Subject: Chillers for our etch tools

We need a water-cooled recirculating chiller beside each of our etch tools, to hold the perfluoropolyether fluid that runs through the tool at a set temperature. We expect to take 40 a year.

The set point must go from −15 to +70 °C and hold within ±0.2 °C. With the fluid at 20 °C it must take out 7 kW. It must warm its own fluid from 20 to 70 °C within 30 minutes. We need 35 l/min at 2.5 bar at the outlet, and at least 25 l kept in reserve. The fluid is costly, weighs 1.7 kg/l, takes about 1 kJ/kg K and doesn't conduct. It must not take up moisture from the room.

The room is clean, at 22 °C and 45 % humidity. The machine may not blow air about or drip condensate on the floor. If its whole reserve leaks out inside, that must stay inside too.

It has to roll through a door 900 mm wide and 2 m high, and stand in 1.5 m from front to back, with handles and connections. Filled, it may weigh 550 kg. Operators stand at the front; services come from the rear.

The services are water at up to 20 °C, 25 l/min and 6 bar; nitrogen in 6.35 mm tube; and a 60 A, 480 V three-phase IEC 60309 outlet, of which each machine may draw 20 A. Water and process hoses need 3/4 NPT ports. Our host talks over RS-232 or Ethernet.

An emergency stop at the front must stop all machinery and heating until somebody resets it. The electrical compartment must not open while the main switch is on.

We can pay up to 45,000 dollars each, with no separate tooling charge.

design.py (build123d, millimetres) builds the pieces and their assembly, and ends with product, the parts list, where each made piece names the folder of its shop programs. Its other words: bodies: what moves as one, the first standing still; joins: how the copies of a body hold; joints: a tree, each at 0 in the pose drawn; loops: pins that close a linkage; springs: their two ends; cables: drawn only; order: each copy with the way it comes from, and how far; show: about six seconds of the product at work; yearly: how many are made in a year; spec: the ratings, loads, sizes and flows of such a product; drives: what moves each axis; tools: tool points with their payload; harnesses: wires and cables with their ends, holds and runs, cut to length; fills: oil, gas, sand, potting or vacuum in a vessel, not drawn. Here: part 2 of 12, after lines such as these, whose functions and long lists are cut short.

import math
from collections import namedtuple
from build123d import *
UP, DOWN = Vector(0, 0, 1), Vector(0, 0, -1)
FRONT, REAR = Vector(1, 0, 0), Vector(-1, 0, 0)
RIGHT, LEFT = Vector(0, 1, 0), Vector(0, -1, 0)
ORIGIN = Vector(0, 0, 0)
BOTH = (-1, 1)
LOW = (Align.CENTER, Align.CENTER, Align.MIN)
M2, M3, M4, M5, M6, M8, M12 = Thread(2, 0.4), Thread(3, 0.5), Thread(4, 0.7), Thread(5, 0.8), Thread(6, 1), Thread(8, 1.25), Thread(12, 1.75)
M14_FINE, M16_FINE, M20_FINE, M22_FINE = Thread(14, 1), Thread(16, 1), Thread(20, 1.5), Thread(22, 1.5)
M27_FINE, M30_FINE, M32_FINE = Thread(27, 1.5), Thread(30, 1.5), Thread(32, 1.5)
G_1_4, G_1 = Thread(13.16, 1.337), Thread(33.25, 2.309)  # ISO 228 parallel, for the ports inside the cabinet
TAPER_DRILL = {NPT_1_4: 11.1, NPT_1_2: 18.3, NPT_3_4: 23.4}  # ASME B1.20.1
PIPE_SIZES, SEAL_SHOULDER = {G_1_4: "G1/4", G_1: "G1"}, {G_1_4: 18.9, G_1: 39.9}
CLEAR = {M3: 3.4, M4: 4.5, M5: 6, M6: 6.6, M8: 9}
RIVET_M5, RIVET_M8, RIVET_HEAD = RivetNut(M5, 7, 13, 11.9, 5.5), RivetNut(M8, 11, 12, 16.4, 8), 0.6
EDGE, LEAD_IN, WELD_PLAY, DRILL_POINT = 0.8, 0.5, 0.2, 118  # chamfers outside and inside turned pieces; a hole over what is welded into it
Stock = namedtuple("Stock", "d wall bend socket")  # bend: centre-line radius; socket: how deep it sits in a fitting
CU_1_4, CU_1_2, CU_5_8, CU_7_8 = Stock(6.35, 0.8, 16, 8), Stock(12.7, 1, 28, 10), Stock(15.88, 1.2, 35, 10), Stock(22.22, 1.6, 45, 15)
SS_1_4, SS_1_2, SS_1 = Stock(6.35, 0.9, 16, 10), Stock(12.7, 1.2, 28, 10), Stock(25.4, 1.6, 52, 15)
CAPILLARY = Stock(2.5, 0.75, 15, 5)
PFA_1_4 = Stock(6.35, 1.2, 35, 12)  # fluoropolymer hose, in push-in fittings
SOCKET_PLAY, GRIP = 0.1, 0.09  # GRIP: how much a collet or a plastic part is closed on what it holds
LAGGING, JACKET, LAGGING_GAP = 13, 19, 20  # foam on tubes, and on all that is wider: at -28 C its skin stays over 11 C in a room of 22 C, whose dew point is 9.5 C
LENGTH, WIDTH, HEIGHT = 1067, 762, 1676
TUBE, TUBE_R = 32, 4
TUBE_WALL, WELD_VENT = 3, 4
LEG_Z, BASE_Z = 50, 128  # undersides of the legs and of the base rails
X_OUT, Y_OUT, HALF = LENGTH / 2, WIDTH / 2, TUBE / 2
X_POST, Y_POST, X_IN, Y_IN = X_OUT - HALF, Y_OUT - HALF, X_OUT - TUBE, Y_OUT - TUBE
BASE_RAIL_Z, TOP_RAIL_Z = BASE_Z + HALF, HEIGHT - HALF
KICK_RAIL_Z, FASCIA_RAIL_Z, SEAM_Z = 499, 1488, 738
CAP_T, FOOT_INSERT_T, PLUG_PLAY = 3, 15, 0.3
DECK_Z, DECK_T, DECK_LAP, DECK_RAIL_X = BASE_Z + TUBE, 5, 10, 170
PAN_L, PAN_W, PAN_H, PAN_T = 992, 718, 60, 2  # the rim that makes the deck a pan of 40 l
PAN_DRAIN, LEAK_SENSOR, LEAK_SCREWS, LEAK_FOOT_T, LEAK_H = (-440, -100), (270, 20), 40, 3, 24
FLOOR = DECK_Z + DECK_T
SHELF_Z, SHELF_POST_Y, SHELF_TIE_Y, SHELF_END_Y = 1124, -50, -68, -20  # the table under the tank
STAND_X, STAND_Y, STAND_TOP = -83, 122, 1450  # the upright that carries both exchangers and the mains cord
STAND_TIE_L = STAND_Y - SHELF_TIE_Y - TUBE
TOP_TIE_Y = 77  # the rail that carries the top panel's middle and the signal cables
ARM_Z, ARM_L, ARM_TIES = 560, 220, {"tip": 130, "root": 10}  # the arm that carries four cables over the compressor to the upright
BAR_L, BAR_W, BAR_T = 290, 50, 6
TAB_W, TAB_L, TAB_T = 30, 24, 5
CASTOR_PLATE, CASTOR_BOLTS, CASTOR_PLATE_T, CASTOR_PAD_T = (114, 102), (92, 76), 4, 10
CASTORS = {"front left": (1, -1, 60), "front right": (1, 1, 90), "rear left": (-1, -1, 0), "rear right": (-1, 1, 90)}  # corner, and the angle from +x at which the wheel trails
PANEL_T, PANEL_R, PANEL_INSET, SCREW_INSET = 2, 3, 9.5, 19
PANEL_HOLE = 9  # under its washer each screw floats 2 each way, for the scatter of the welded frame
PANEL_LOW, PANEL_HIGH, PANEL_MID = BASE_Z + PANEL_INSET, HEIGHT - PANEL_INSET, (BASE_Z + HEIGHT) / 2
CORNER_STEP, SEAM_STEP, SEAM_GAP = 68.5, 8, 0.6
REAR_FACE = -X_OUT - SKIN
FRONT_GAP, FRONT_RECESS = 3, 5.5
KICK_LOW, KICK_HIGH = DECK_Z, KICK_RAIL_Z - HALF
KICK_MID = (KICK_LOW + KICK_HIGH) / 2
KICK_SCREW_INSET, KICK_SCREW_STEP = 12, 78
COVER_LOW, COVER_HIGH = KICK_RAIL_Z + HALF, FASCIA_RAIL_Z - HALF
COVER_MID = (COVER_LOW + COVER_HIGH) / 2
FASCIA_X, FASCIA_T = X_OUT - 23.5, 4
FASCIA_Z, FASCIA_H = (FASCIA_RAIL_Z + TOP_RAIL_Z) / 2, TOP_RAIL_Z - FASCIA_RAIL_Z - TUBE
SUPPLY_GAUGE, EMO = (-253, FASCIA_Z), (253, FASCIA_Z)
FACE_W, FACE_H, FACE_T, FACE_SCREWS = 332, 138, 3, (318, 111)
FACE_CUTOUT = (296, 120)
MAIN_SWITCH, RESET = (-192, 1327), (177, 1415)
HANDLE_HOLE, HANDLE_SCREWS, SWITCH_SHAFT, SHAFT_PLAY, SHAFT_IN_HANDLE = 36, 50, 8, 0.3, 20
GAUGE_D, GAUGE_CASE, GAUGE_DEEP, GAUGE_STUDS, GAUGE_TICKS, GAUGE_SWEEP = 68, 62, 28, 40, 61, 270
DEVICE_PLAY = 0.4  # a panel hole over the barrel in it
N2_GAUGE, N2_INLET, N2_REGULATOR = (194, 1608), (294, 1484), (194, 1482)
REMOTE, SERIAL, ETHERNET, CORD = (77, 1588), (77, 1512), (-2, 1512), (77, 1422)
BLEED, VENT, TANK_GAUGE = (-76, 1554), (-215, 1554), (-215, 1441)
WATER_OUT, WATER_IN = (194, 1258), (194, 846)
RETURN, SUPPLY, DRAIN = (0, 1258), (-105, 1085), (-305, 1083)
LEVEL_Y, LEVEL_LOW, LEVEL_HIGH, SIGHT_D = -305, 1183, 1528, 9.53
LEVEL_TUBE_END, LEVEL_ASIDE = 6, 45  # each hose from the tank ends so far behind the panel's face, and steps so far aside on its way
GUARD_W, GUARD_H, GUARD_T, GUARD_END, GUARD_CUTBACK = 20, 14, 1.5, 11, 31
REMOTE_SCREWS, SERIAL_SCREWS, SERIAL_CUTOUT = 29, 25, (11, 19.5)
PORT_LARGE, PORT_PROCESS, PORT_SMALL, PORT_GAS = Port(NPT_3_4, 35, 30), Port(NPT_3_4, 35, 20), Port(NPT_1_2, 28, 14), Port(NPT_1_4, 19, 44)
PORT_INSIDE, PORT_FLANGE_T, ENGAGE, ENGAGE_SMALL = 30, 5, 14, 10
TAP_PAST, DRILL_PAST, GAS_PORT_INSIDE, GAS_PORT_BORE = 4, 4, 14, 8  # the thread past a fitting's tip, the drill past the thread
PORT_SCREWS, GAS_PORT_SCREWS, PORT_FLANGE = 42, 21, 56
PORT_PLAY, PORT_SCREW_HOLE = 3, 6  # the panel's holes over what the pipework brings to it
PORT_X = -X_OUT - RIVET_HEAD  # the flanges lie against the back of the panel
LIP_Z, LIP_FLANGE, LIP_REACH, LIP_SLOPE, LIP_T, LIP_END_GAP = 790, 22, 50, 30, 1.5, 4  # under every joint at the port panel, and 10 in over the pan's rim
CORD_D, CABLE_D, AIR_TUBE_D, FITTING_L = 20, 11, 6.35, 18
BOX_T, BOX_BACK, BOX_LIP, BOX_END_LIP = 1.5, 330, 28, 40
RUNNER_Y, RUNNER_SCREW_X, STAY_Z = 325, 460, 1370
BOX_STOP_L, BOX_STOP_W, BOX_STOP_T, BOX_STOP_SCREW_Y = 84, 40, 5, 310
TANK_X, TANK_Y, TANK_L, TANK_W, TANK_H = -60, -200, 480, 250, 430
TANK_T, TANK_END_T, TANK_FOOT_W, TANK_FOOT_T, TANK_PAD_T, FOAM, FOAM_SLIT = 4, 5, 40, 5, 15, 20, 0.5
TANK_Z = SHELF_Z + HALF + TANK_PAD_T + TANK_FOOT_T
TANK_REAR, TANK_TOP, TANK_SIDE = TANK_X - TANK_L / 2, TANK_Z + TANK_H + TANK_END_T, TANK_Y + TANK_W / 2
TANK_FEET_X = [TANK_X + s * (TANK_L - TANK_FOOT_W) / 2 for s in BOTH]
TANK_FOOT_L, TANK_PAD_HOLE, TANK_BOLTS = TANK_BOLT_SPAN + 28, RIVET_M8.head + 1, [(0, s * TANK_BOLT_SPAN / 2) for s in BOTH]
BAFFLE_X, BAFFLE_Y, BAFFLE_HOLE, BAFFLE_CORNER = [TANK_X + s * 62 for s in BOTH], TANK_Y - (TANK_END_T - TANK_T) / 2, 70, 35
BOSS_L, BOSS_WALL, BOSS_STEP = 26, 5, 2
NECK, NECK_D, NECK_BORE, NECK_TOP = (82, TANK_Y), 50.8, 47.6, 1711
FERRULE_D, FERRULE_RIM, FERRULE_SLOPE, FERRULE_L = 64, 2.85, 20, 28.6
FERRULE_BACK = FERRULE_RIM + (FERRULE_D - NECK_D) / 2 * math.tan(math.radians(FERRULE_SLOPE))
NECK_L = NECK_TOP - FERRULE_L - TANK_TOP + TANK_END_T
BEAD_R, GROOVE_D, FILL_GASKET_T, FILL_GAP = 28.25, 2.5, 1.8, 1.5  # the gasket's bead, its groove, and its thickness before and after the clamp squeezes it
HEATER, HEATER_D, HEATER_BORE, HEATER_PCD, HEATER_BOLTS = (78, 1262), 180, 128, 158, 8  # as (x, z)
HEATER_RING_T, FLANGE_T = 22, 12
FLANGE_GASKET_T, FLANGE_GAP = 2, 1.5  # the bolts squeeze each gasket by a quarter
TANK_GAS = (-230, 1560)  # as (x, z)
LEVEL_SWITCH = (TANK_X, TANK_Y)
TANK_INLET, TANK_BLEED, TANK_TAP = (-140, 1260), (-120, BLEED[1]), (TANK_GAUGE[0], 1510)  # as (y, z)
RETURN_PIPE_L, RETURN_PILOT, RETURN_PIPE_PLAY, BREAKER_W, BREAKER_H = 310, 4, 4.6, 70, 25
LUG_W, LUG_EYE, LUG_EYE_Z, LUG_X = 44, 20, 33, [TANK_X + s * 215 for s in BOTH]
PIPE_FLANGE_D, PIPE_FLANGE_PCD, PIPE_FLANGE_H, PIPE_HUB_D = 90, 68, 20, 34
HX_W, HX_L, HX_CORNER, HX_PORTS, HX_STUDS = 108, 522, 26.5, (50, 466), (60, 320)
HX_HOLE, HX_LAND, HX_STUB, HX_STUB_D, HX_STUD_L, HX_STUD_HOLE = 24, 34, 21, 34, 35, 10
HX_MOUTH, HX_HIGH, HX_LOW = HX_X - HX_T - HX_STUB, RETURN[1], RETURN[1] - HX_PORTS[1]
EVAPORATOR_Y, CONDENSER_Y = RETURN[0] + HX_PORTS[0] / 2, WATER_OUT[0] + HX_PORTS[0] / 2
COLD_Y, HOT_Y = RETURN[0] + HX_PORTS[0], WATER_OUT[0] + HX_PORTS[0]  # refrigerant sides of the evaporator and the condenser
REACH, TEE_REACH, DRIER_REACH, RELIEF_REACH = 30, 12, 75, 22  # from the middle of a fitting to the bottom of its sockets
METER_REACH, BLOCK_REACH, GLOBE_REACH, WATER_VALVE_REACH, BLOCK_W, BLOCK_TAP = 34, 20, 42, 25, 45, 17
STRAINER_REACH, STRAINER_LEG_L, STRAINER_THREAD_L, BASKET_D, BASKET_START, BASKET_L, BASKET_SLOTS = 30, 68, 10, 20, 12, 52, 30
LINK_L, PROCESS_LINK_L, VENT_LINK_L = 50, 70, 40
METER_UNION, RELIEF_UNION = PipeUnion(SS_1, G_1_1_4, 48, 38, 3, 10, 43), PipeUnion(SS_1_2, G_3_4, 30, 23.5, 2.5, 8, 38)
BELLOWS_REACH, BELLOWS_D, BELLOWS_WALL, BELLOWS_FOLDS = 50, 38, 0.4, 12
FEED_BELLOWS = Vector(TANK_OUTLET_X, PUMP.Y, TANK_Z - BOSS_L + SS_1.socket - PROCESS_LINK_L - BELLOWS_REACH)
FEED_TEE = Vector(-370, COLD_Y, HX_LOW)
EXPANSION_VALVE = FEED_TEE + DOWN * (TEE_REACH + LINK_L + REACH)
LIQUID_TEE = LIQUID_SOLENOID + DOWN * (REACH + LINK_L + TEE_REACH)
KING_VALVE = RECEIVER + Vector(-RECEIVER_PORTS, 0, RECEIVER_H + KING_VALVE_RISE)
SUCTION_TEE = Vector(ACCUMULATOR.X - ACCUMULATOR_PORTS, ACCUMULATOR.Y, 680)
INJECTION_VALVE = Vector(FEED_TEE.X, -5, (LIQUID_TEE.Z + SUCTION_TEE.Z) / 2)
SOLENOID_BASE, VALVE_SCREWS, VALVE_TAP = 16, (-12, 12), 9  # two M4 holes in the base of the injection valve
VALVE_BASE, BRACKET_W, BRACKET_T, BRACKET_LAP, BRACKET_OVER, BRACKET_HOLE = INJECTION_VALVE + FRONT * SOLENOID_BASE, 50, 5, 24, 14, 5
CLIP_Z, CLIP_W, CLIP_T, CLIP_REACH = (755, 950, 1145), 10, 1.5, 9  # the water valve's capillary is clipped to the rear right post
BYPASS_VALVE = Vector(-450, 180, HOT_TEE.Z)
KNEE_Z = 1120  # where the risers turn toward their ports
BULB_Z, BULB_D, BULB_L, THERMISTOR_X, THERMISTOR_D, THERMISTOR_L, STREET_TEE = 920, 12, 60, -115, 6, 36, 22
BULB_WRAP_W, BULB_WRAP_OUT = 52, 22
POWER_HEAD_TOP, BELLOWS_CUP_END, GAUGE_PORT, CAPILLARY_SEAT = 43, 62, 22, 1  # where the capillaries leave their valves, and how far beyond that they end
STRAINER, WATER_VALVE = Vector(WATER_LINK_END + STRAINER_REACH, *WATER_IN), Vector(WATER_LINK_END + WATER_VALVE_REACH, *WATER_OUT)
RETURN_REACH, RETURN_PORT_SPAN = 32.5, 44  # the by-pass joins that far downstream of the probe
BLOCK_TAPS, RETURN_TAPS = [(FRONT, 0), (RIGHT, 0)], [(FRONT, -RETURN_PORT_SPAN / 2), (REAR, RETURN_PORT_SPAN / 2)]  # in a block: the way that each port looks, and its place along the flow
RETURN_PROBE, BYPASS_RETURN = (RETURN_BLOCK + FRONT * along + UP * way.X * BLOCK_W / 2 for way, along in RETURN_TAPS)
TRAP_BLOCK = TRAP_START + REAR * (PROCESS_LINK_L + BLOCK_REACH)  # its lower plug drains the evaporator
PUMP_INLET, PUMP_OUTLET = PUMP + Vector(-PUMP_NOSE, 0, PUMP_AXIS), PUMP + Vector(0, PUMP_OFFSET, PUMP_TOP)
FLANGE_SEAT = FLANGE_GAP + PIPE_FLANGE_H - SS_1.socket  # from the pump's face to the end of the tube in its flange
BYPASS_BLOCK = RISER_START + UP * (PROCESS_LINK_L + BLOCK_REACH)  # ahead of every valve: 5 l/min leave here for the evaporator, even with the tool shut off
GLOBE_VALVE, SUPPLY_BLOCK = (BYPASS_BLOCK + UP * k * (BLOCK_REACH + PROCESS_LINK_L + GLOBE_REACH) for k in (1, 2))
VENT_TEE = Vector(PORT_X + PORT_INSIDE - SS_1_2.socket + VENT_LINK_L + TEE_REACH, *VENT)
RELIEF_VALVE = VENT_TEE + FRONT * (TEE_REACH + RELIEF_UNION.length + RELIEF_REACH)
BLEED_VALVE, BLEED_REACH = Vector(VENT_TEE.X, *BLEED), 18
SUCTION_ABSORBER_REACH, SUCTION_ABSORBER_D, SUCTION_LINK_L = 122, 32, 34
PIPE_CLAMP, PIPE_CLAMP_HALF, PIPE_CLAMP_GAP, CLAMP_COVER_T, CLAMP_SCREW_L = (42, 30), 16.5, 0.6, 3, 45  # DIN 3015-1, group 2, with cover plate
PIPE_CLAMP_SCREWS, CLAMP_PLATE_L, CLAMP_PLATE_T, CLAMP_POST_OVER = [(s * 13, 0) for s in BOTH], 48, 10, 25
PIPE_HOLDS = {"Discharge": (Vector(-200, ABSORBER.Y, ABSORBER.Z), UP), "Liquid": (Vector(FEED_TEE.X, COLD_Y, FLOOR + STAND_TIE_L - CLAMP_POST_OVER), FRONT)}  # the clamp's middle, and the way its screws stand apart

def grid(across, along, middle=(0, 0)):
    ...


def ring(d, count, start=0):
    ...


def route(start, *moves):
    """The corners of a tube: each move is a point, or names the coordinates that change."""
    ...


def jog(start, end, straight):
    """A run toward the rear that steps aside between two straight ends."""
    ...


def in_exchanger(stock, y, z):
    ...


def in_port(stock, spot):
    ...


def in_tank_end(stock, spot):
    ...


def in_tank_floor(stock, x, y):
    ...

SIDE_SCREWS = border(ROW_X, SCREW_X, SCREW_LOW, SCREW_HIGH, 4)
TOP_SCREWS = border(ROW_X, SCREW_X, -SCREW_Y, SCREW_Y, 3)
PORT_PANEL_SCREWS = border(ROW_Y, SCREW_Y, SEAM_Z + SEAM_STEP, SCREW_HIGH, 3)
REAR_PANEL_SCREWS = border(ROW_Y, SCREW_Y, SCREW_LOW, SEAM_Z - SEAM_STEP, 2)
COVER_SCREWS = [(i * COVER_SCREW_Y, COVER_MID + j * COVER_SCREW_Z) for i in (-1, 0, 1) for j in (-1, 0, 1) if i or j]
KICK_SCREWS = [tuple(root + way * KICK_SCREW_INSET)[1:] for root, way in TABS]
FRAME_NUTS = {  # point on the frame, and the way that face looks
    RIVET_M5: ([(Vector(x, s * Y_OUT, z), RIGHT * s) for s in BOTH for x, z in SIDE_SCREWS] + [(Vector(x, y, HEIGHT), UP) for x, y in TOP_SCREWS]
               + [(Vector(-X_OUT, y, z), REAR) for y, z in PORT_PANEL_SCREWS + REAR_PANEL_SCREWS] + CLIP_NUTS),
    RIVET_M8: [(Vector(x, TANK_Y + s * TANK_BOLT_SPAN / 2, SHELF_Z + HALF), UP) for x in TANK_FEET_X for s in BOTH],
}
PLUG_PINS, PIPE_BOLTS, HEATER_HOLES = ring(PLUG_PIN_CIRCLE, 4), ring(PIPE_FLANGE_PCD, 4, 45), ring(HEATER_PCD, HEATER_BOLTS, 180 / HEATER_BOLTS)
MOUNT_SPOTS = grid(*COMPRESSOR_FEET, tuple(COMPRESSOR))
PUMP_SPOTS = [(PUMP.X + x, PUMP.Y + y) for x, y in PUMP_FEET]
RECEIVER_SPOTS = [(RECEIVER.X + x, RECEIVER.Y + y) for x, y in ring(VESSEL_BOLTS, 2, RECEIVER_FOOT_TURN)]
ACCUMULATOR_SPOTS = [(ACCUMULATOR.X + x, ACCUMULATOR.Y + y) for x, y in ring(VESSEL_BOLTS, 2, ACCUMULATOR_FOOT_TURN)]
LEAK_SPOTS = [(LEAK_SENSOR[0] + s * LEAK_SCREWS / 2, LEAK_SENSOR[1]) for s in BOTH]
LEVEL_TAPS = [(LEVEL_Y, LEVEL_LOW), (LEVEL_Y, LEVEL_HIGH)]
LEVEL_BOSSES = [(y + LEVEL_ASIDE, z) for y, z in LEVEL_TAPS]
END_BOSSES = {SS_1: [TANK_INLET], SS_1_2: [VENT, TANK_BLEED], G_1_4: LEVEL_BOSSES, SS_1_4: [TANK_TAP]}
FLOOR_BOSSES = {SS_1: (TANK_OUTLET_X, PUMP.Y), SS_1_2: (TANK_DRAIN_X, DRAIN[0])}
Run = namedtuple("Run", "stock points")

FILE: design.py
BYPASS_OUTLET = Run(CU_5_8, route(BYPASS_VALVE + LEFT * REACH, dict(y=COLD_Y), dict(z=HX_LOW), FEED_TEE + REAR * TEE_REACH))
INJECTION_INLET = Run(CU_1_4, route(LIQUID_TEE + LEFT * TEE_REACH, dict(y=INJECTION_VALVE.Y), INJECTION_VALVE + DOWN * REACH))
INJECTION_OUTLET = Run(CU_1_4, route(INJECTION_VALVE + UP * REACH, dict(z=SUCTION_TEE.Z), dict(x=SUCTION_TEE.X), SUCTION_TEE + LEFT * TEE_REACH))
WATER_FEED = Run(CU_7_8, jog(in_exchanger(CU_7_8, WATER_IN[0], HX_LOW), STRAINER + FRONT * STRAINER_REACH, 52))
WATER_OUTLET = Run(CU_7_8, route(in_exchanger(CU_7_8, *WATER_OUT), WATER_VALVE + FRONT * WATER_VALVE_REACH))
BULB_END = Vector(SUCTION_TEE.X - (CU_7_8.d + BULB_D) / 2, SUCTION_TEE.Y, BULB_Z + BULB_L / 2 + CAPILLARY_SEAT)
BULB_LINE = Run(CAPILLARY, route(EXPANSION_VALVE + REAR * (POWER_HEAD_TOP + CAPILLARY_SEAT), dict(x=-470), dict(y=15), dict(x=-435, z=706), dict(y=85),
                                 dict(x=SUCTION_TEE.X - BULB_WRAP_OUT - (BULB_WRAP_W + CAPILLARY.d) / 2, y=BULB_END.Y), dict(z=BULB_Z + 53), dict(x=BULB_END.X), BULB_END))
HEAD_PRESSURE_LINE = Run(CAPILLARY, route(WATER_VALVE + DOWN * (BELLOWS_CUP_END + CAPILLARY_SEAT), dict(z=1170), dict(x=RIVET_HEAD + CLIP_T + CAPILLARY.d / 2 - X_IN, y=Y_POST - CLIP_REACH),
                                          dict(z=KING_VALVE.Z), dict(x=-479, y=KING_VALVE.Y), KING_VALVE + REAR * (GAUGE_PORT + CAPILLARY_SEAT)))
TANK_FEED = Run(SS_1, route(TRAP_BLOCK + REAR * BLOCK_REACH, dict(x=-425), dict(z=KNEE_Z), dict(y=TANK_INLET[0], z=TANK_INLET[1]), in_tank_end(SS_1, TANK_INLET)))
TANK_OUTLET = in_tank_floor(SS_1, *FLOOR_BOSSES[SS_1])
PUMP_FEED = Run(SS_1, route(FEED_BELLOWS + DOWN * BELLOWS_REACH, dict(z=PUMP_INLET.Z), PUMP_INLET + REAR * FLANGE_SEAT))
SUPPLY_LINE = Run(SS_1, route(SUPPLY_BLOCK + UP * BLOCK_REACH, dict(z=SUPPLY[1]), in_port(SS_1, SUPPLY)))
DRAIN_LINE = Run(SS_1_2, route(in_tank_floor(SS_1_2, *FLOOR_BOSSES[SS_1_2]), dict(z=DRAIN[1]), in_port(SS_1_2, DRAIN)))
RELIEF_LINE = Run(SS_1_2, route(in_tank_end(SS_1_2, VENT), RELIEF_VALVE + FRONT * (RELIEF_REACH + RELIEF_UNION.length)))
BLEED_LINE = Run(SS_1_2, jog(in_tank_end(SS_1_2, TANK_BLEED), BLEED_VALVE + FRONT * BLEED_REACH, 36))
BLEED_LINK = Run(SS_1_2, route(BLEED_VALVE + LEFT * BLEED_REACH, VENT_TEE + RIGHT * TEE_REACH))
GAUGE_LINE = Run(SS_1_4, jog(in_tank_end(SS_1_4, TANK_TAP), Vector(REAR_FACE + GAUGE_DEEP + 14, *TANK_GAUGE), 45))
LEVEL_LINE = Run(PFA_1_4, jog(Vector(TANK_REAR - BOSS_L - FITTING_L + PFA_1_4.socket, *LEVEL_BOSSES[0]), Vector(REAR_FACE + LEVEL_TUBE_END, *LEVEL_TAPS[0]), 60))
BYPASS_START, BYPASS_POST_Y = BYPASS_BLOCK + REAR * BLOCK_W / 2, SHELF_POST_Y - HALF - LAGGING - PFA_1_4.d / 2  # its lagging lies against the rear shelf post
MINIMUM_FLOW = Run(PFA_1_4, route(BYPASS_START + REAR * (FITTING_L - PFA_1_4.socket), dict(x=TANK_FEET_X[0]), dict(z=580), dict(y=BYPASS_POST_Y, z=640), dict(z=900), dict(x=-325, z=945),
                                  dict(z=985), dict(y=RETURN[0], z=1065), dict(z=1100), dict(x=BYPASS_RETURN.X, z=1160), BYPASS_RETURN + DOWN * (FITTING_L - PFA_1_4.socket)))


# ---- Features that many pieces share

def at(point, way=UP, across=None):
    """A place whose z runs along way and whose x runs along across; on a wall its y points up."""
    way = Vector(way).normalized()
    if across is None:
        across = FRONT if abs(way.Z) > 0.999 else UP.cross(way)
    return Location(Plane(Vector(point), x_dir=across, z_dir=way))


def tap_drill(thread):
    return TAPER_DRILL.get(thread, round(thread.d - thread.pitch, 1))


def start_of(start, way):
    return Vector(way) * start if isinstance(start, (int, float)) else Vector(start)


def boss(d, length, start=0, way=UP, mode=Mode.ADD):
    """A round of that length along way, from a point or from a distance along way."""
    with Locations(at(start_of(start, way), way)):
        Cylinder(d / 2, length, align=LOW, mode=mode)


def bore(d, length, start=0, way=UP):
    boss(d, length, start, way, Mode.SUBTRACT)


def bores(d, length, spots, z=0):
    with Locations(*[(x, y, z) for x, y in spots]):
        Cylinder(d / 2, length, align=LOW, mode=Mode.SUBTRACT)


def drilled(d, depth, start=0, way=UP):
    """A hole with the drill's point beyond its depth."""
    turned((0, 0), (d / 2, 0), (d / 2, depth), (0, depth + d / 2 / math.tan(math.radians(DRILL_POINT / 2))), start=start_of(start, way), way=way, mode=Mode.SUBTRACT)


def counterbore(d, depth, start=0, way=UP):
    """A flat-bottomed bore with a lead-in at its mouth."""
    turned((0, 0), (d / 2 + LEAD_IN, 0), (d / 2, LEAD_IN), (d / 2, depth), (0, depth), start=start_of(start, way), way=way, mode=Mode.SUBTRACT)


def tapped(thread, depth, start=0, way=UP):
    counterbore(thread.d, depth, start, way)
    drilled(tap_drill(thread), depth + DRILL_PAST, start, way)


def pipe_stud(thread=G_1_4, length=ENGAGE_SMALL):
    """A fitting's thread, below z = 0. A taper thread seals by itself, a parallel one by the ring in its shoulder (ISO 1179-2)."""
    boss(thread.d, length, -length)
    boss(SEAL_SHOULDER.get(thread, thread.d), 2)


def passage(stock):
    """The drill that carries a tube's bore on through a fitting."""
    return round(2 * (stock.d - 2 * stock.wall)) / 2


def hexagon(flats, length, start=0, way=UP):
    with BuildSketch(Plane(at(start_of(start, way), way))) as outline:
        RegularPolygon(flats / 2, 6, major_radius=False)
    extrude(outline.sketch, length, dir=way)


def block(length, width, height, start=0, radius=0, mode=Mode.ADD):
    """A box that stands on start, with its upright edges rounded."""
    with BuildSketch(Plane(at(start_of(start, UP)))) as outline:
        RectangleRounded(length, width, radius) if radius else Rectangle(length, width)
    extrude(outline.sketch, height, dir=UP, mode=mode)


def turned(*profile, start=ORIGIN, way=UP, mode=Mode.ADD):
    """Revolves (radius, height) corners about way."""
    with BuildSketch(Plane(at(start, way) * Location(Plane.XZ))) as section:
        Polygon(*profile, align=None)
    revolve(section.sketch, Axis(start, way), mode=mode)


def flutes(d, count, width, length, z):
    """Grip grooves round a knob or ring."""
    bores(width, length, ring(d, count), z)


def holes(d, spots, middle=(0, 0)):
    """Round holes in a sketch whose origin lies at middle."""
    with Locations(*[(u - middle[0], v - middle[1]) for u, v in spots]):
        Circle(d / 2, mode=Mode.SUBTRACT)


def folded(thickness, *corners, plane=Plane.XY):
    """The section of a sheet whose middle runs through the corners, bent to an inside radius of one thickness."""
    with BuildSketch(plane) as section:
        with BuildLine():
            FilletPolyline(*corners, radius=1.5 * thickness)
        trace(line_width=thickness)
    return section.sketch


def cup(stock, reach, way, start=ORIGIN, wall=1.5):
    """The outside of a fitting's socket."""
    boss(stock.d + 2 * wall, reach + stock.socket, start, way)


def socket(stock, reach, way, start=ORIGIN):
    """The seat for a tube, and the passage from it to start."""
    bore(stock.d + SOCKET_PLAY, stock.socket, Vector(start) + way * reach, way)
    bore(stock.d - 2 * stock.wall, reach, start, way)


def swept(points, d, wall, bend):
    with BuildPart() as tube:
        with BuildLine() as path:
            FilletPolyline(*points, radius=bend) if len(points) > 2 else Line(*points)
        with BuildSketch(Plane(points[0], z_dir=points[1] - points[0])):
            Circle(d / 2)
            if wall:
                Circle(d / 2 - wall, mode=Mode.SUBTRACT)
        sweep(path=path.line)
    return tube.part


def rod(points, d, bend):
    return swept(points, d, None, bend)


def bent_tube(run):
    """A run of tube, with its origin at its first end."""
    return swept([p - run.points[0] for p in run.points], run.stock.d, run.stock.wall, run.stock.bend)


def lagging(run, first=LAGGING_GAP, last=LAGGING_GAP):
    """Foam round a run, stopping short of its ends."""
    points = [p - run.points[0] for p in run.points]
    ends = points[0] + (points[1] - points[0]).normalized() * first, points[-1] + (points[-2] - points[-1]).normalized() * last
    return swept([ends[0], *points[1:-1], ends[1]], run.stock.d + 2 * LAGGING, LAGGING, run.stock.bend)


def cuff_over(stock, d, length, mouth, way):
    """Carries a tube's lagging on over the boss or coupling that the tube ends in."""
    boss(stock.d + 2 * LAGGING, length, mouth, way)
    bore(d, length, mouth, way)


def port_cuff(stock, spot, origin):
    cuff_over(stock, PORTS[spot].d, PORT_INSIDE - PORT_FLANGE_T, Vector(PORT_X + PORT_INSIDE, *spot) - origin, REAR)


def one_wrap(seat, *wraps):
    """Stretches of lagging, each with its place, wound into one vapour barrier whose origin is seat."""
    with BuildPart() as whole:
        for spot, wrap in wraps:
            with Locations(seat.inverse() * spot):
                add(wrap)
    return whole.part


def sleeve(d, inside, length):
    with BuildPart() as tube:
        boss(d, length)
        bore(inside, length)
    return tube.part


def link(stock, length):
    return sleeve(stock.d, stock.d - 2 * stock.wall, length)


# ---- Frame

Member = namedtuple("Member", "start way length")
POSTS = {name: Member((i * X_POST, j * Y_POST, LEG_Z), UP, HEIGHT - LEG_Z) for name, (i, j, _) in CASTORS.items()}


def side_rail(z):
    return Member((-X_IN, -Y_POST, z), FRONT, 2 * X_IN)


def cross_rail(x, z):
    return Member((x, -Y_IN, z), RIGHT, 2 * Y_IN)


def shelf_rail(x):
    return Member((x, -Y_IN, SHELF_Z), RIGHT, Y_IN + SHELF_END_Y)


def shelf_post(x):
    return Member((x, SHELF_POST_Y, FLOOR), UP, SHELF_Z - HALF - FLOOR)


def enclosure_runner(side):
    return Member((BOX_BACK, side * RUNNER_Y, KICK_RAIL_Z), FRONT, X_IN - BOX_BACK)


def enclosure_stay(side):
    return Member((BOX_BACK, side * Y_POST, STAY_Z), FRONT, X_IN - BOX_BACK)


def clamp_post(line):
    x, y, z = PIPE_HOLDS[line][0]
    return Member((x, y - PIPE_CLAMP_HALF - CLAMP_PLATE_T - HALF, FLOOR), UP, z + CLAMP_POST_OVER - FLOOR)


SHELF_TIE = Member((TANK_FEET_X[0] + HALF, SHELF_TIE_Y, SHELF_Z), FRONT, TANK_FEET_X[1] - TANK_FEET_X[0] - TUBE)
TOP_TIE = Member((-X_IN, TOP_TIE_Y, TOP_RAIL_Z), FRONT, 2 * X_IN)
STAND = Member((STAND_X, STAND_Y, FLOOR), UP, STAND_TOP - FLOOR)
STAND_TIE = Member((STAND_X, SHELF_TIE_Y + HALF, SHELF_Z), RIGHT, STAND_TIE_L)

CABLE_ARM = Member((STAND_X + HALF, STAND_Y, ARM_Z), FRONT, ARM_L)
RUNNER_TAP = Vector(0, HALF, RUNNER_SCREW_X - BOX_BACK)


def seat_of(member):
    return at(member.start, member.way)


def frame_holes(member):
    """Diameter, mouth and way of the holes for the rivet nuts that lie on a member; one that has none gets a vent for welding."""
    plane = Plane(seat_of(member))
    nuts = [(nut.hole, plane.to_local_coords(point), plane.to_local_coords(point - way)) for nut, spots in FRAME_NUTS.items() for point, way in spots]
    mine = [(d, mouth, inner - mouth) for d, mouth, inner in nuts if max(abs(inner.X), abs(inner.Y)) < HALF and 0 < inner.Z < member.length]
    return mine or [(WELD_VENT, Vector(0, -HALF, member.length / 2), RIGHT)]


def frame_tube(member):
    with BuildPart() as tube:
        with BuildSketch():
            RectangleRounded(TUBE, TUBE, TUBE_R)
            RectangleRounded(TUBE - 2 * TUBE_WALL, TUBE - 2 * TUBE_WALL, TUBE_R - TUBE_WALL, mode=Mode.SUBTRACT)
        extrude(amount=member.length)
        for d, mouth, way in frame_holes(member):
            bore(d, TUBE_WALL + 2, mouth, way)
    return tube.part


def make_front_left_post():
    return frame_tube(POSTS["front left"])


def make_front_right_post():
    return frame_tube(POSTS["front right"])


def make_rear_left_post():
    return frame_tube(POSTS["rear left"])


def make_rear_right_post():
    return frame_tube(POSTS["rear right"])


def make_base_side_rail():
    return frame_tube(side_rail(BASE_RAIL_Z))


def make_top_side_rail():
    return frame_tube(side_rail(TOP_RAIL_Z))


def make_shelf_side_rail():
    return frame_tube(side_rail(SHELF_Z))


def make_cross_rail():
    return frame_tube(cross_rail(X_POST, BASE_RAIL_Z))


def make_top_front_rail():
    return frame_tube(cross_rail(X_POST, TOP_RAIL_Z))


def make_top_rear_rail():
    return frame_tube(cross_rail(-X_POST, TOP_RAIL_Z))


def make_seam_rail():
    return frame_tube(cross_rail(-X_POST, SEAM_Z))


def make_base_rear_rail():
    return frame_tube(cross_rail(-X_POST, BASE_RAIL_Z))


def make_shelf_rail():
    return frame_tube(shelf_rail(TANK_FEET_X[0]))


def make_shelf_post():
    return frame_tube(shelf_post(TANK_FEET_X[0]))


def make_shelf_tie():
    return frame_tube(SHELF_TIE)


def make_exchanger_stand():
    return frame_tube(STAND)


def make_top_tie():
    return frame_tube(TOP_TIE)


def make_cable_arm():
    return frame_tube(CABLE_ARM)


def make_discharge_post():
    return frame_tube(clamp_post("Discharge"))


def make_liquid_post():
    return frame_tube(clamp_post("Liquid"))


def make_enclosure_runner():
    with BuildPart() as runner:
        add(frame_tube(enclosure_runner(1)))
        bore(M5.d, TUBE_WALL, RUNNER_TAP, LEFT)
    return runner.part


def make_enclosure_stop():
    """Shuts the end of a stay and reaches in behind the enclosure; x = 0 is flush with the side of the frame."""
    with BuildPart() as stop:
        with BuildSketch():
            RectangleRounded(BOX_STOP_L, BOX_STOP_W, 3, align=(Align.MIN, Align.CENTER))
            holes(M5.d, [(Y_OUT - BOX_STOP_SCREW_Y, 0)])
        extrude(amount=BOX_STOP_T)
    return stop.part


def make_valve_bracket():
    """Welded on the side of the rear shelf post; the origin is the middle of the injection valve's base."""
    lap, reach = SHELF_POST_Y + HALF + BRACKET_T / 2 - VALVE_BASE.Y, TANK_FEET_X[0] + BRACKET_LAP - HALF - VALVE_BASE.X
    with BuildPart() as bracket:
        extrude(folded(BRACKET_T, (reach, lap), (BRACKET_T / 2, lap), (BRACKET_T / 2, BRACKET_OVER)), BRACKET_W / 2, both=True)
        for z in VALVE_SCREWS:
            bore(BRACKET_HOLE, BRACKET_T, UP * z, FRONT)
    return bracket.part


def make_clamp_plate():
    with BuildPart() as plate:
        block(CLAMP_PLATE_L, PIPE_CLAMP[1], CLAMP_PLATE_T, radius=4)
        bores(M6.d, CLAMP_PLATE_T, PIPE_CLAMP_SCREWS)
    return plate.part


def make_post_cap():
    side = TUBE - 2 * TUBE_WALL - PLUG_PLAY
    with BuildPart() as cap:
        block(side, side, CAP_T, radius=TUBE_R - TUBE_WALL)
    return cap.part


def make_foot_insert():
    side = TUBE - 2 * TUBE_WALL - PLUG_PLAY
    with BuildPart() as insert:
        block(side, side, FOOT_INSERT_T, radius=TUBE_R - TUBE_WALL)
        bore(M12.d, FOOT_INSERT_T)
    return insert.part


def make_panel_tab():
    with BuildPart() as tab:
        with BuildSketch():
            Rectangle(TAB_L, TAB_W, align=(Align.MIN, Align.CENTER))
            holes(M5.d, [(KICK_SCREW_INSET, 0)])
        extrude(amount=TAB_T)
    return tab.part


def make_deck():
    """Floor of the spill pan. It is lifted by eye bolts in its M8 holes, and every screw through it is set in thread sealant."""
    with BuildPart() as deck:
        with BuildSketch():
            Rectangle(2 * (X_IN + DECK_LAP), 2 * (Y_IN + DECK_LAP))
            with GridLocations(2 * X_POST, 2 * Y_POST, 2, 2):  # notches clear the posts' welds
                RectangleRounded(TUBE + 10, TUBE + 10, TUBE_R, mode=Mode.SUBTRACT)
            holes(M8.d, MOUNT_SPOTS + PUMP_SPOTS + RECEIVER_SPOTS + ACCUMULATOR_SPOTS)
            holes(M4.d, LEAK_SPOTS)
            holes(G_1_4.d, [PAN_DRAIN])
        extrude(amount=DECK_T)
    return deck.part


def make_pan_rim():
    """One side and one end; two of them are seal welded to the deck and to each other."""
    x, y = (PAN_L - PAN_T) / 2, (PAN_W - PAN_T) / 2
    with BuildPart() as rim:
        extrude(folded(PAN_T, (-PAN_L / 2, -y), (x, -y), (x, PAN_W / 2 - PAN_T)), PAN_H, dir=UP)
    return rim.part


def make_castor_pad():
    with BuildPart() as pad:
        with BuildSketch():
            RectangleRounded(CASTOR_PLATE[0] + 8, CASTOR_PLATE[1] + 4, 8)
            holes(M8.d, grid(*CASTOR_BOLTS))
        extrude(amount=CASTOR_PAD_T)
    return pad.part


def make_exchanger_bar():
    with BuildPart() as bar:
        with BuildSketch():
            RectangleRounded(BAR_L, BAR_W, 5)
            holes(HX_STUD_HOLE, [(y + s * HX_STUDS[0] / 2, 0) for y in (EVAPORATOR_Y, CONDENSER_Y) for s in BOTH], (STAND_Y, 0))
        extrude(amount=BAR_T)
    return bar.part


def make_fascia():
    with BuildPart() as fascia:
        with BuildSketch():
            Rectangle(2 * Y_IN, FASCIA_H)
            RectangleRounded(*FACE_CUTOUT, 4, mode=Mode.SUBTRACT)
            holes(M4.d, grid(*FACE_SCREWS))
            holes(GAUGE_CASE + DEVICE_PLAY, [SUPPLY_GAUGE], (0, FASCIA_Z))
            holes(M22_FINE.d + DEVICE_PLAY, [EMO], (0, FASCIA_Z))  # IEC 60947-5-1 hole for a 22 mm operator
        extrude(amount=FASCIA_T)
    return fascia.part


# ---- Panels

PORT_PANEL_MID, REAR_PANEL_MID = (SEAM_Z + SEAM_GAP / 2 + PANEL_HIGH) / 2, (SEAM_Z - SEAM_GAP / 2 + PANEL_LOW) / 2
PORTS = {WATER_OUT: PORT_LARGE, WATER_IN: PORT_LARGE, RETURN: PORT_PROCESS, SUPPLY: PORT_PROCESS, DRAIN: PORT_SMALL, VENT: PORT_SMALL}


def make_side_panel():
    with BuildPart() as panel:
        with BuildSketch():
            RectangleRounded(LENGTH - 2 * PANEL_INSET, PANEL_HIGH - PANEL_LOW, PANEL_R)
            holes(PANEL_HOLE, SIDE_SCREWS, (0, PANEL_MID))
        extrude(amount=PANEL_T)
    return panel.part


def make_top_panel():
    with BuildPart() as panel:
        with BuildSketch():
            RectangleRounded(LENGTH - 2 * PANEL_INSET, WIDTH - 2 * PANEL_INSET, PANEL_R)
            holes(PANEL_HOLE, TOP_SCREWS)
            holes(FERRULE_D + 4, [NECK])
        extrude(amount=PANEL_T)
    return panel.part


def make_port_panel():
    middle = (0, PORT_PANEL_MID)
    with BuildPart() as panel:
        with BuildSketch():
            RectangleRounded(WIDTH - 2 * PANEL_INSET, 2 * (PANEL_HIGH - PORT_PANEL_MID), PANEL_R)
            holes(PANEL_HOLE, PORT_PANEL_SCREWS, middle)
            for spot, port in PORTS.items():
                holes(port.d + PORT_PLAY, [spot], middle)
                holes(PORT_SCREW_HOLE, grid(PORT_SCREWS, PORT_SCREWS, spot), middle)
            holes(M16_FINE.d + PORT_PLAY / 2, [BLEED], middle)
            holes(CLEAR[M4], grid(PORT_SCREWS, PORT_SCREWS, CORD), middle)
            holes(PORT_GAS.d + 1, [N2_INLET], middle)
            holes(CLEAR[M4], grid(GAS_PORT_SCREWS, GAS_PORT_SCREWS, N2_INLET), middle)
            holes(GAUGE_CASE + DEVICE_PLAY, [N2_GAUGE, TANK_GAUGE], middle)
            for barrel, spots in ((M32_FINE, [CORD]), (M30_FINE, [N2_REGULATOR]), (M27_FINE, [REMOTE, ETHERNET]), (M14_FINE, LEVEL_TAPS)):
                holes(barrel.d + DEVICE_PLAY, spots, middle)
            holes(CLEAR[M3], grid(REMOTE_SCREWS, REMOTE_SCREWS, REMOTE), middle)
            with Locations((SERIAL[0], SERIAL[1] - PORT_PANEL_MID)):  # DE-9 cut-out
                RectangleRounded(*SERIAL_CUTOUT, 2, mode=Mode.SUBTRACT)
                SlotCenterToCenter(SERIAL_SCREWS, CLEAR[M3], rotation=90, mode=Mode.SUBTRACT)
        extrude(amount=PANEL_T)
    return panel.part


def make_drip_lip():
    """Leads what leaks at the couplings and the level gauge over the seam rail into the pan; the origin lies on the back of the panel, at the bend."""
    drop = LIP_REACH * math.tan(math.radians(LIP_SLOPE))
    with BuildPart() as lip:
        extrude(folded(LIP_T, (LIP_T / 2, LIP_FLANGE), (LIP_T / 2, 0), (LIP_T / 2 + LIP_REACH, -drop), plane=Plane.XZ), Y_IN - LIP_END_GAP, both=True)
    return lip.part


def make_lower_rear_panel():
    with BuildPart() as panel:
        with BuildSketch():
            RectangleRounded(WIDTH - 2 * PANEL_INSET, 2 * (REAR_PANEL_MID - PANEL_LOW), PANEL_R)
            holes(PANEL_HOLE, REAR_PANEL_SCREWS, (0, REAR_PANEL_MID))
        extrude(amount=PANEL_T)
    return panel.part


def make_lower_front_panel():
    with BuildPart() as panel:
        with BuildSketch():
            RectangleRounded(2 * (Y_IN - FRONT_GAP), KICK_HIGH - KICK_LOW - 2 * FRONT_GAP, PANEL_R)
            holes(PANEL_HOLE, KICK_SCREWS, (0, KICK_MID))
        extrude(amount=PANEL_T)
    return panel.part


def make_front_cover():
    middle = (0, COVER_MID)
    with BuildPart() as cover:
        with BuildSketch():
            RectangleRounded(2 * (Y_IN - FRONT_GAP), COVER_HIGH - COVER_LOW - 2 * FRONT_GAP, PANEL_R)
            holes(CLEAR[M5], COVER_SCREWS, middle)
            holes(HANDLE_HOLE, [MAIN_SWITCH], middle)
            holes(CLEAR[M4], [(MAIN_SWITCH[0], MAIN_SWITCH[1] + s * HANDLE_SCREWS / 2) for s in BOTH], middle)
            holes(M22_FINE.d + DEVICE_PLAY, [RESET], middle)
        extrude(amount=PANEL_T)
    return cover.part


def make_level_guard():
    length, edge = LEVEL_HIGH - LEVEL_LOW + 2 * GUARD_END, (GUARD_W - GUARD_T) / 2
    with BuildPart() as guard:
        extrude(folded(GUARD_T, (-edge, GUARD_H), (-edge, GUARD_T / 2), (edge, GUARD_T / 2), (edge, GUARD_H), plane=Plane.XZ), length / 2 - GUARD_CUTBACK, both=True)
        with BuildSketch():
            Rectangle(GUARD_W - 4 * GUARD_T, length)
            with GridLocations(0, length - GUARD_CUTBACK + 2, 1, 2):  # flat ends under the elbows, past a bend relief
                RectangleRounded(GUARD_W, GUARD_CUTBACK - 2, 2)
            holes(M14_FINE.d + DEVICE_PLAY, [(0, s * (LEVEL_HIGH - LEVEL_LOW) / 2) for s in BOTH])
        extrude(amount=GUARD_T)
    return guard.part


# ---- Ports

def port_flange(hole, screws):
    with BuildPart() as flange:
        with BuildSketch():
            RectangleRounded(PORT_FLANGE, PORT_FLANGE, 4)
            Circle(hole / 2, mode=Mode.SUBTRACT)
            holes(M4.d, grid(screws, screws))
        extrude(amount=PORT_FLANGE_T)
    return flange.part


def make_large_port_flange():
    return port_flange(PORT_LARGE.d + WELD_PLAY, PORT_SCREWS)


def make_small_port_flange():
    return port_flange(PORT_SMALL.d + WELD_PLAY, PORT_SCREWS)


def make_gas_port_flange():
    return port_flange(PORT_GAS.d + WELD_PLAY, GAS_PORT_SCREWS)


def make_gland_flange():
    return port_flange(M32_FINE.d, PORT_SCREWS)


def port_coupling(port, stock):
    """Female NPT (ASME B1.20.1) outside, a tube socket inside; z = 0 is the back of the panel."""
    mouth = PANEL_T + port.proud
    with BuildPart() as coupling:
        boss(port.d, mouth + PORT_INSIDE, -PORT_INSIDE)
        chamfer(coupling.edges().filter_by(GeomType.CIRCLE), EDGE)
        tapped(port.thread, ENGAGE + TAP_PAST, UP * mouth, DOWN)
        bore(passage(stock), mouth + PORT_INSIDE, -PORT_INSIDE)
        counterbore(stock.d + SOCKET_PLAY, stock.socket, -PORT_INSIDE)
    return coupling.part


def make_water_port():
    return port_coupling(PORT_LARGE, CU_7_8)


def make_process_port():
    return port_coupling(PORT_PROCESS, SS_1)


def make_small_port():
    return port_coupling(PORT_SMALL, SS_1_2)


def make_nitrogen_port():
    mouth = PANEL_T + PORT_GAS.proud
    with BuildPart() as coupling:
        boss(PORT_GAS.d, mouth + GAS_PORT_INSIDE, -GAS_PORT_INSIDE)
        chamfer(coupling.edges().filter_by(GeomType.CIRCLE), EDGE)
        for z, way in ((-GAS_PORT_INSIDE, UP), (mouth, DOWN)):  # 1/4 NPT at both ends
            tapped(PORT_GAS.thread, ENGAGE_SMALL + TAP_PAST, UP * z, way)
        bore(GAS_PORT_BORE, mouth)
    return coupling.part


# ---- Tank

def spigot(size):
    """The diameter by which a boss for that tube or thread sits in the tank's wall."""
    return round(size.d) + 2 * (BOSS_WALL - BOSS_STEP)


def collar(size):
    return round(size.d) + 2 * BOSS_WALL


def make_tank_shell():
    """The floor and the outer wall."""
    wall, floor = (TANK_T - TANK_W) / 2, TANK_T / 2
    with BuildPart() as shell:
        extrude(folded(TANK_T, (wall, TANK_H), (wall, floor), (TANK_W / 2 - TANK_END_T, floor), plane=Plane.YZ), TANK_L / 2 - TANK_END_T, both=True)
        for stock, (x, y) in FLOOR_BOSSES.items():
            bore(spigot(stock) + WELD_PLAY, TANK_T, (x - TANK_X, y - TANK_Y, 0))
    return shell.part


def make_tank_side():
    """The inner wall, which carries the heater."""
    middle = (TANK_X, TANK_Z)
    with BuildPart() as side:
        with BuildSketch():
            Rectangle(TANK_L - 2 * TANK_END_T, TANK_H, align=(Align.CENTER, Align.MIN))
            holes(HEATER_BORE, [HEATER], middle)
            holes(spigot(G_1_4) + WELD_PLAY, [TANK_GAS], middle)
        extrude(amount=TANK_END_T)
    return side.part


def tank_end(bosses):
    with BuildPart() as end:
        with BuildSketch() as outline:
            Rectangle(TANK_W, TANK_H, align=(Align.CENTER, Align.MIN))
            fillet(outline.vertices().group_by(Axis.Y)[0].sort_by(Axis.X)[0], 2 * TANK_T)
            for stock, spots in bosses.items():
                holes(spigot(stock) + WELD_PLAY, spots, (TANK_Y, TANK_Z))
        extrude(amount=TANK_END_T)
    return end.part


def make_tank_front_end():
    return tank_end({})


def make_tank_rear_end():
    return tank_end(END_BOSSES)


def make_tank_baffle():
    """Stays the side walls against the nitrogen blanket; fluid and gas pass its corners and holes."""
    height = TANK_H - TANK_T
    with BuildPart() as baffle:
        with BuildSketch() as outline:
            Rectangle(TANK_W - TANK_T - TANK_END_T, height, align=(Align.CENTER, Align.MIN))
            chamfer(outline.vertices(), BAFFLE_CORNER)
            holes(BAFFLE_HOLE, [(0, height * k / 4) for k in (1, 2, 3)])
            holes(SS_1.d + RETURN_PIPE_PLAY, [TANK_INLET], (BAFFLE_Y, TANK_Z + TANK_T))
        extrude(amount=TANK_T)
    return baffle.part


def make_return_pipe():
    """Takes the returning fluid to the heater's end, so that it crosses the whole tank on its way to the pump."""
    return link(SS_1, RETURN_PIPE_L)


def make_vortex_breaker():
    """Bridges the outlet, so that the pump draws no gas; z = 0 is its top."""
    leg = (BREAKER_W - TANK_T) / 2
    with BuildPart() as breaker:
        extrude(folded(TANK_T, (-leg, BREAKER_H), (-leg, TANK_T / 2), (leg, TANK_T / 2), (leg, BREAKER_H), plane=Plane.YZ), BREAKER_W / 2, both=True)
    return breaker.part


def make_lifting_lug():
    with BuildPart() as lug:
        with BuildSketch():
            Rectangle(LUG_W, LUG_EYE_Z, align=(Align.CENTER, Align.MIN))
            with Locations((0, LUG_EYE_Z)):
                Circle(LUG_W / 2)
                Circle(LUG_EYE / 2, mode=Mode.SUBTRACT)
        extrude(amount=TANK_END_T)
    return lug.part


def make_tank_lid():
    with BuildPart() as lid:
        with BuildSketch():
            Rectangle(TANK_L, TANK_W)
            holes(NECK_D + WELD_PLAY, [NECK], (TANK_X, TANK_Y))
            holes(spigot(G_1) + WELD_PLAY, [LEVEL_SWITCH], (TANK_X, TANK_Y))
        extrude(amount=TANK_END_T)
    return lid.part


def make_tank_foot():
    with BuildPart() as foot:
        block(TANK_FOOT_W, TANK_FOOT_L, TANK_FOOT_T, radius=4)
        bores(CLEAR[M8], TANK_FOOT_T, TANK_BOLTS)
    return foot.part


def make_tank_pad():
    """Keeps the cold tank from sweating the frame."""
    with BuildPart() as pad:
        block(TANK_FOOT_W, TANK_FOOT_L, TANK_PAD_T)
        bores(TANK_PAD_HOLE, TANK_PAD_T, TANK_BOLTS)
    return pad.part


def tank_boss(size):
    """A weld boss for a tube or a pipe thread; z = 0 is the outside of the wall."""
    with BuildPart() as part:
        boss(collar(size), BOSS_L)
        boss(spigot(size), TANK_T, -TANK_T)
        rims = part.edges().filter_by(GeomType.CIRCLE).sort_by(Axis.Z)
        chamfer([rims[0], rims[-1]], EDGE)
        if isinstance(size, Stock):
            bore(passage(size), BOSS_L + TANK_T, -TANK_T)
            counterbore(size.d + SOCKET_PLAY, size.socket, UP * BOSS_L, DOWN)
        else:
            counterbore(size.d, BOSS_L + TANK_T, UP * BOSS_L, DOWN)
    return part.part


def make_large_tube_boss():
    """The seat in its back centres the return pipe."""
    with BuildPart() as part:
        add(tank_boss(SS_1))
        counterbore(SS_1.d + SOCKET_PLAY, RETURN_PILOT, -TANK_T)
    return part.part


def make_medium_tube_boss():
    return tank_boss(SS_1_2)


def make_gauge_tube_boss():
    return tank_boss(SS_1_4)


def make_small_threaded_boss():
    return tank_boss(G_1_4)


def make_large_threaded_boss():
    return tank_boss(G_1)


def make_heater_ring():
    with BuildPart() as part:
        boss(HEATER_D, HEATER_RING_T)
        chamfer(part.edges().filter_by(GeomType.CIRCLE), EDGE)
        counterbore(HEATER_BORE, HEATER_RING_T, UP * HEATER_RING_T, DOWN)
        bores(M8.d, HEATER_RING_T, HEATER_HOLES)
    return part.part


def ferrule(length):
    """The rim of a 2 inch sanitary clamp joint (ASME BPE), with its grooved face on z = 0."""
    turned((0, 0), (FERRULE_D / 2, 0), (FERRULE_D / 2, FERRULE_RIM), (NECK_D / 2, FERRULE_BACK), (0, FERRULE_BACK))
    boss(NECK_D, length)
    Torus(BEAD_R, GROOVE_D / 2, mode=Mode.SUBTRACT)


def make_fill_neck():
    return sleeve(NECK_D, NECK_BORE, NECK_L)


def make_fill_ferrule():
    with BuildPart() as part:
        ferrule(FERRULE_L)
        bore(NECK_BORE, FERRULE_L)
    return part.part


def foam_sheet(length, width, middle, openings=(), slots=()):
    """openings: diameter, place, and the angle of the slit by which it is opened round a tube; slots take the lifting lugs."""
    with BuildPart() as sheet:
        with BuildSketch():
            Rectangle(length, width)
            for d, (u, v), slit in openings:
                with Locations((u - middle[0], v - middle[1])):
                    Circle(d / 2 + 0.5, mode=Mode.SUBTRACT)
                    if slit is not None:
                        Rectangle(length, FOAM_SLIT, rotation=slit, align=(Align.MIN, Align.CENTER), mode=Mode.SUBTRACT)
            for u in slots:
                with Locations((u - middle[0], 0)):
                    SlotCenterToCenter(LUG_W, FOAM, rotation=90, mode=Mode.SUBTRACT)
        extrude(amount=FOAM)
    return sheet.part


TANK_MID, END_FOAM_MID = (TANK_Z + TANK_TOP) / 2, (TANK_Z - FOAM + TANK_TOP) / 2  # the end sheets reach down over the feet and their pads


def make_floor_foam():
    return foam_sheet(TANK_L - 2 * TANK_FOOT_W, TANK_W + 2 * FOAM, (TANK_X, TANK_Y), [(collar(size), spot, 180) for size, spot in FLOOR_BOSSES.items()])


def make_lid_foam():
    return foam_sheet(TANK_L + 2 * FOAM, TANK_W + 2 * FOAM, (TANK_X, TANK_Y), [(FERRULE_D, NECK, None), (collar(G_1), LEVEL_SWITCH, None)], LUG_X)


def make_outer_side_foam():
    return foam_sheet(TANK_L, TANK_TOP - TANK_Z, (TANK_X, TANK_MID))


def make_inner_side_foam():
    return foam_sheet(TANK_L, TANK_TOP - TANK_Z, (TANK_X, TANK_MID), [(HEATER_D, HEATER, 0), (collar(G_1_4), TANK_GAS, 90)])


def make_front_end_foam():
    return foam_sheet(TANK_W + 2 * FOAM, TANK_TOP - TANK_Z + FOAM, (TANK_Y, END_FOAM_MID))


def make_rear_end_foam():
    openings = [(collar(size), spot, 180 if spot in LEVEL_BOSSES else 90 if size is SS_1_2 else 0) for size, spots in END_BOSSES.items() for spot in spots]
    return foam_sheet(TANK_W + 2 * FOAM, TANK_TOP - TANK_Z + FOAM, (TANK_Y, END_FOAM_MID), openings)

# ---- Pipework

def make_pipe_flange():
    with BuildPart() as flange:
        boss(PIPE_FLANGE_D, FLANGE_T)
        boss(PIPE_HUB_D, PIPE_FLANGE_H)
        rims = flange.edges().filter_by(GeomType.CIRCLE)
        chamfer([*rims.group_by(SortBy.RADIUS)[-1], rims.sort_by(Axis.Z)[-1]], EDGE)
        bore(passage(SS_1), PIPE_FLANGE_H)
        counterbore(SS_1.d + SOCKET_PLAY, SS_1.socket, UP * PIPE_FLANGE_H, DOWN)
        bores(CLEAR[M8], FLANGE_T, PIPE_BOLTS)
    return flange.part


def flange_gasket(d, inside, bolts):
    with BuildPart() as gasket:
        with BuildSketch():
            Circle(d / 2)
            Circle(inside / 2, mode=Mode.SUBTRACT)
            holes(CLEAR[M8], bolts)
        extrude(amount=FLANGE_GASKET_T)
    return gasket.part


def make_pump_gasket():
    return flange_gasket(PIPE_FLANGE_D, 24, PIPE_BOLTS)


def make_heater_gasket():
    return flange_gasket(HEATER_D, HEATER_BORE, HEATER_HOLES)


def line_block(reach, taps):
    """Sits in the line, with a G1/4 port for each of taps."""
    half = reach + SS_1.socket
    with BuildPart() as part:
        block(BLOCK_W, BLOCK_W, 2 * half, -half)
        bore(passage(SS_1), 2 * half, -half)
        for way in (UP, DOWN):
            counterbore(SS_1.d + SOCKET_PLAY, SS_1.socket, -half, way)
        for way, along in taps:
            counterbore(G_1_4.d, BLOCK_TAP, way * BLOCK_W / 2 + UP * along, -way)
    return part.part


def make_sensor_block():
    return line_block(BLOCK_REACH, BLOCK_TAPS)


def make_return_block():
    return line_block(RETURN_REACH, RETURN_TAPS)


def make_liquid_link():
    return link(CU_1_2, LINK_L)


def make_discharge_link():
    return link(CU_5_8, LINK_L)


def make_water_link():
    return link(CU_7_8, LINK_L)


def make_process_link():
    return link(SS_1, PROCESS_LINK_L)


def make_suction_link():
    return link(CU_7_8, SUCTION_LINK_L)


def make_vent_link():
    return link(SS_1_2, VENT_LINK_L)
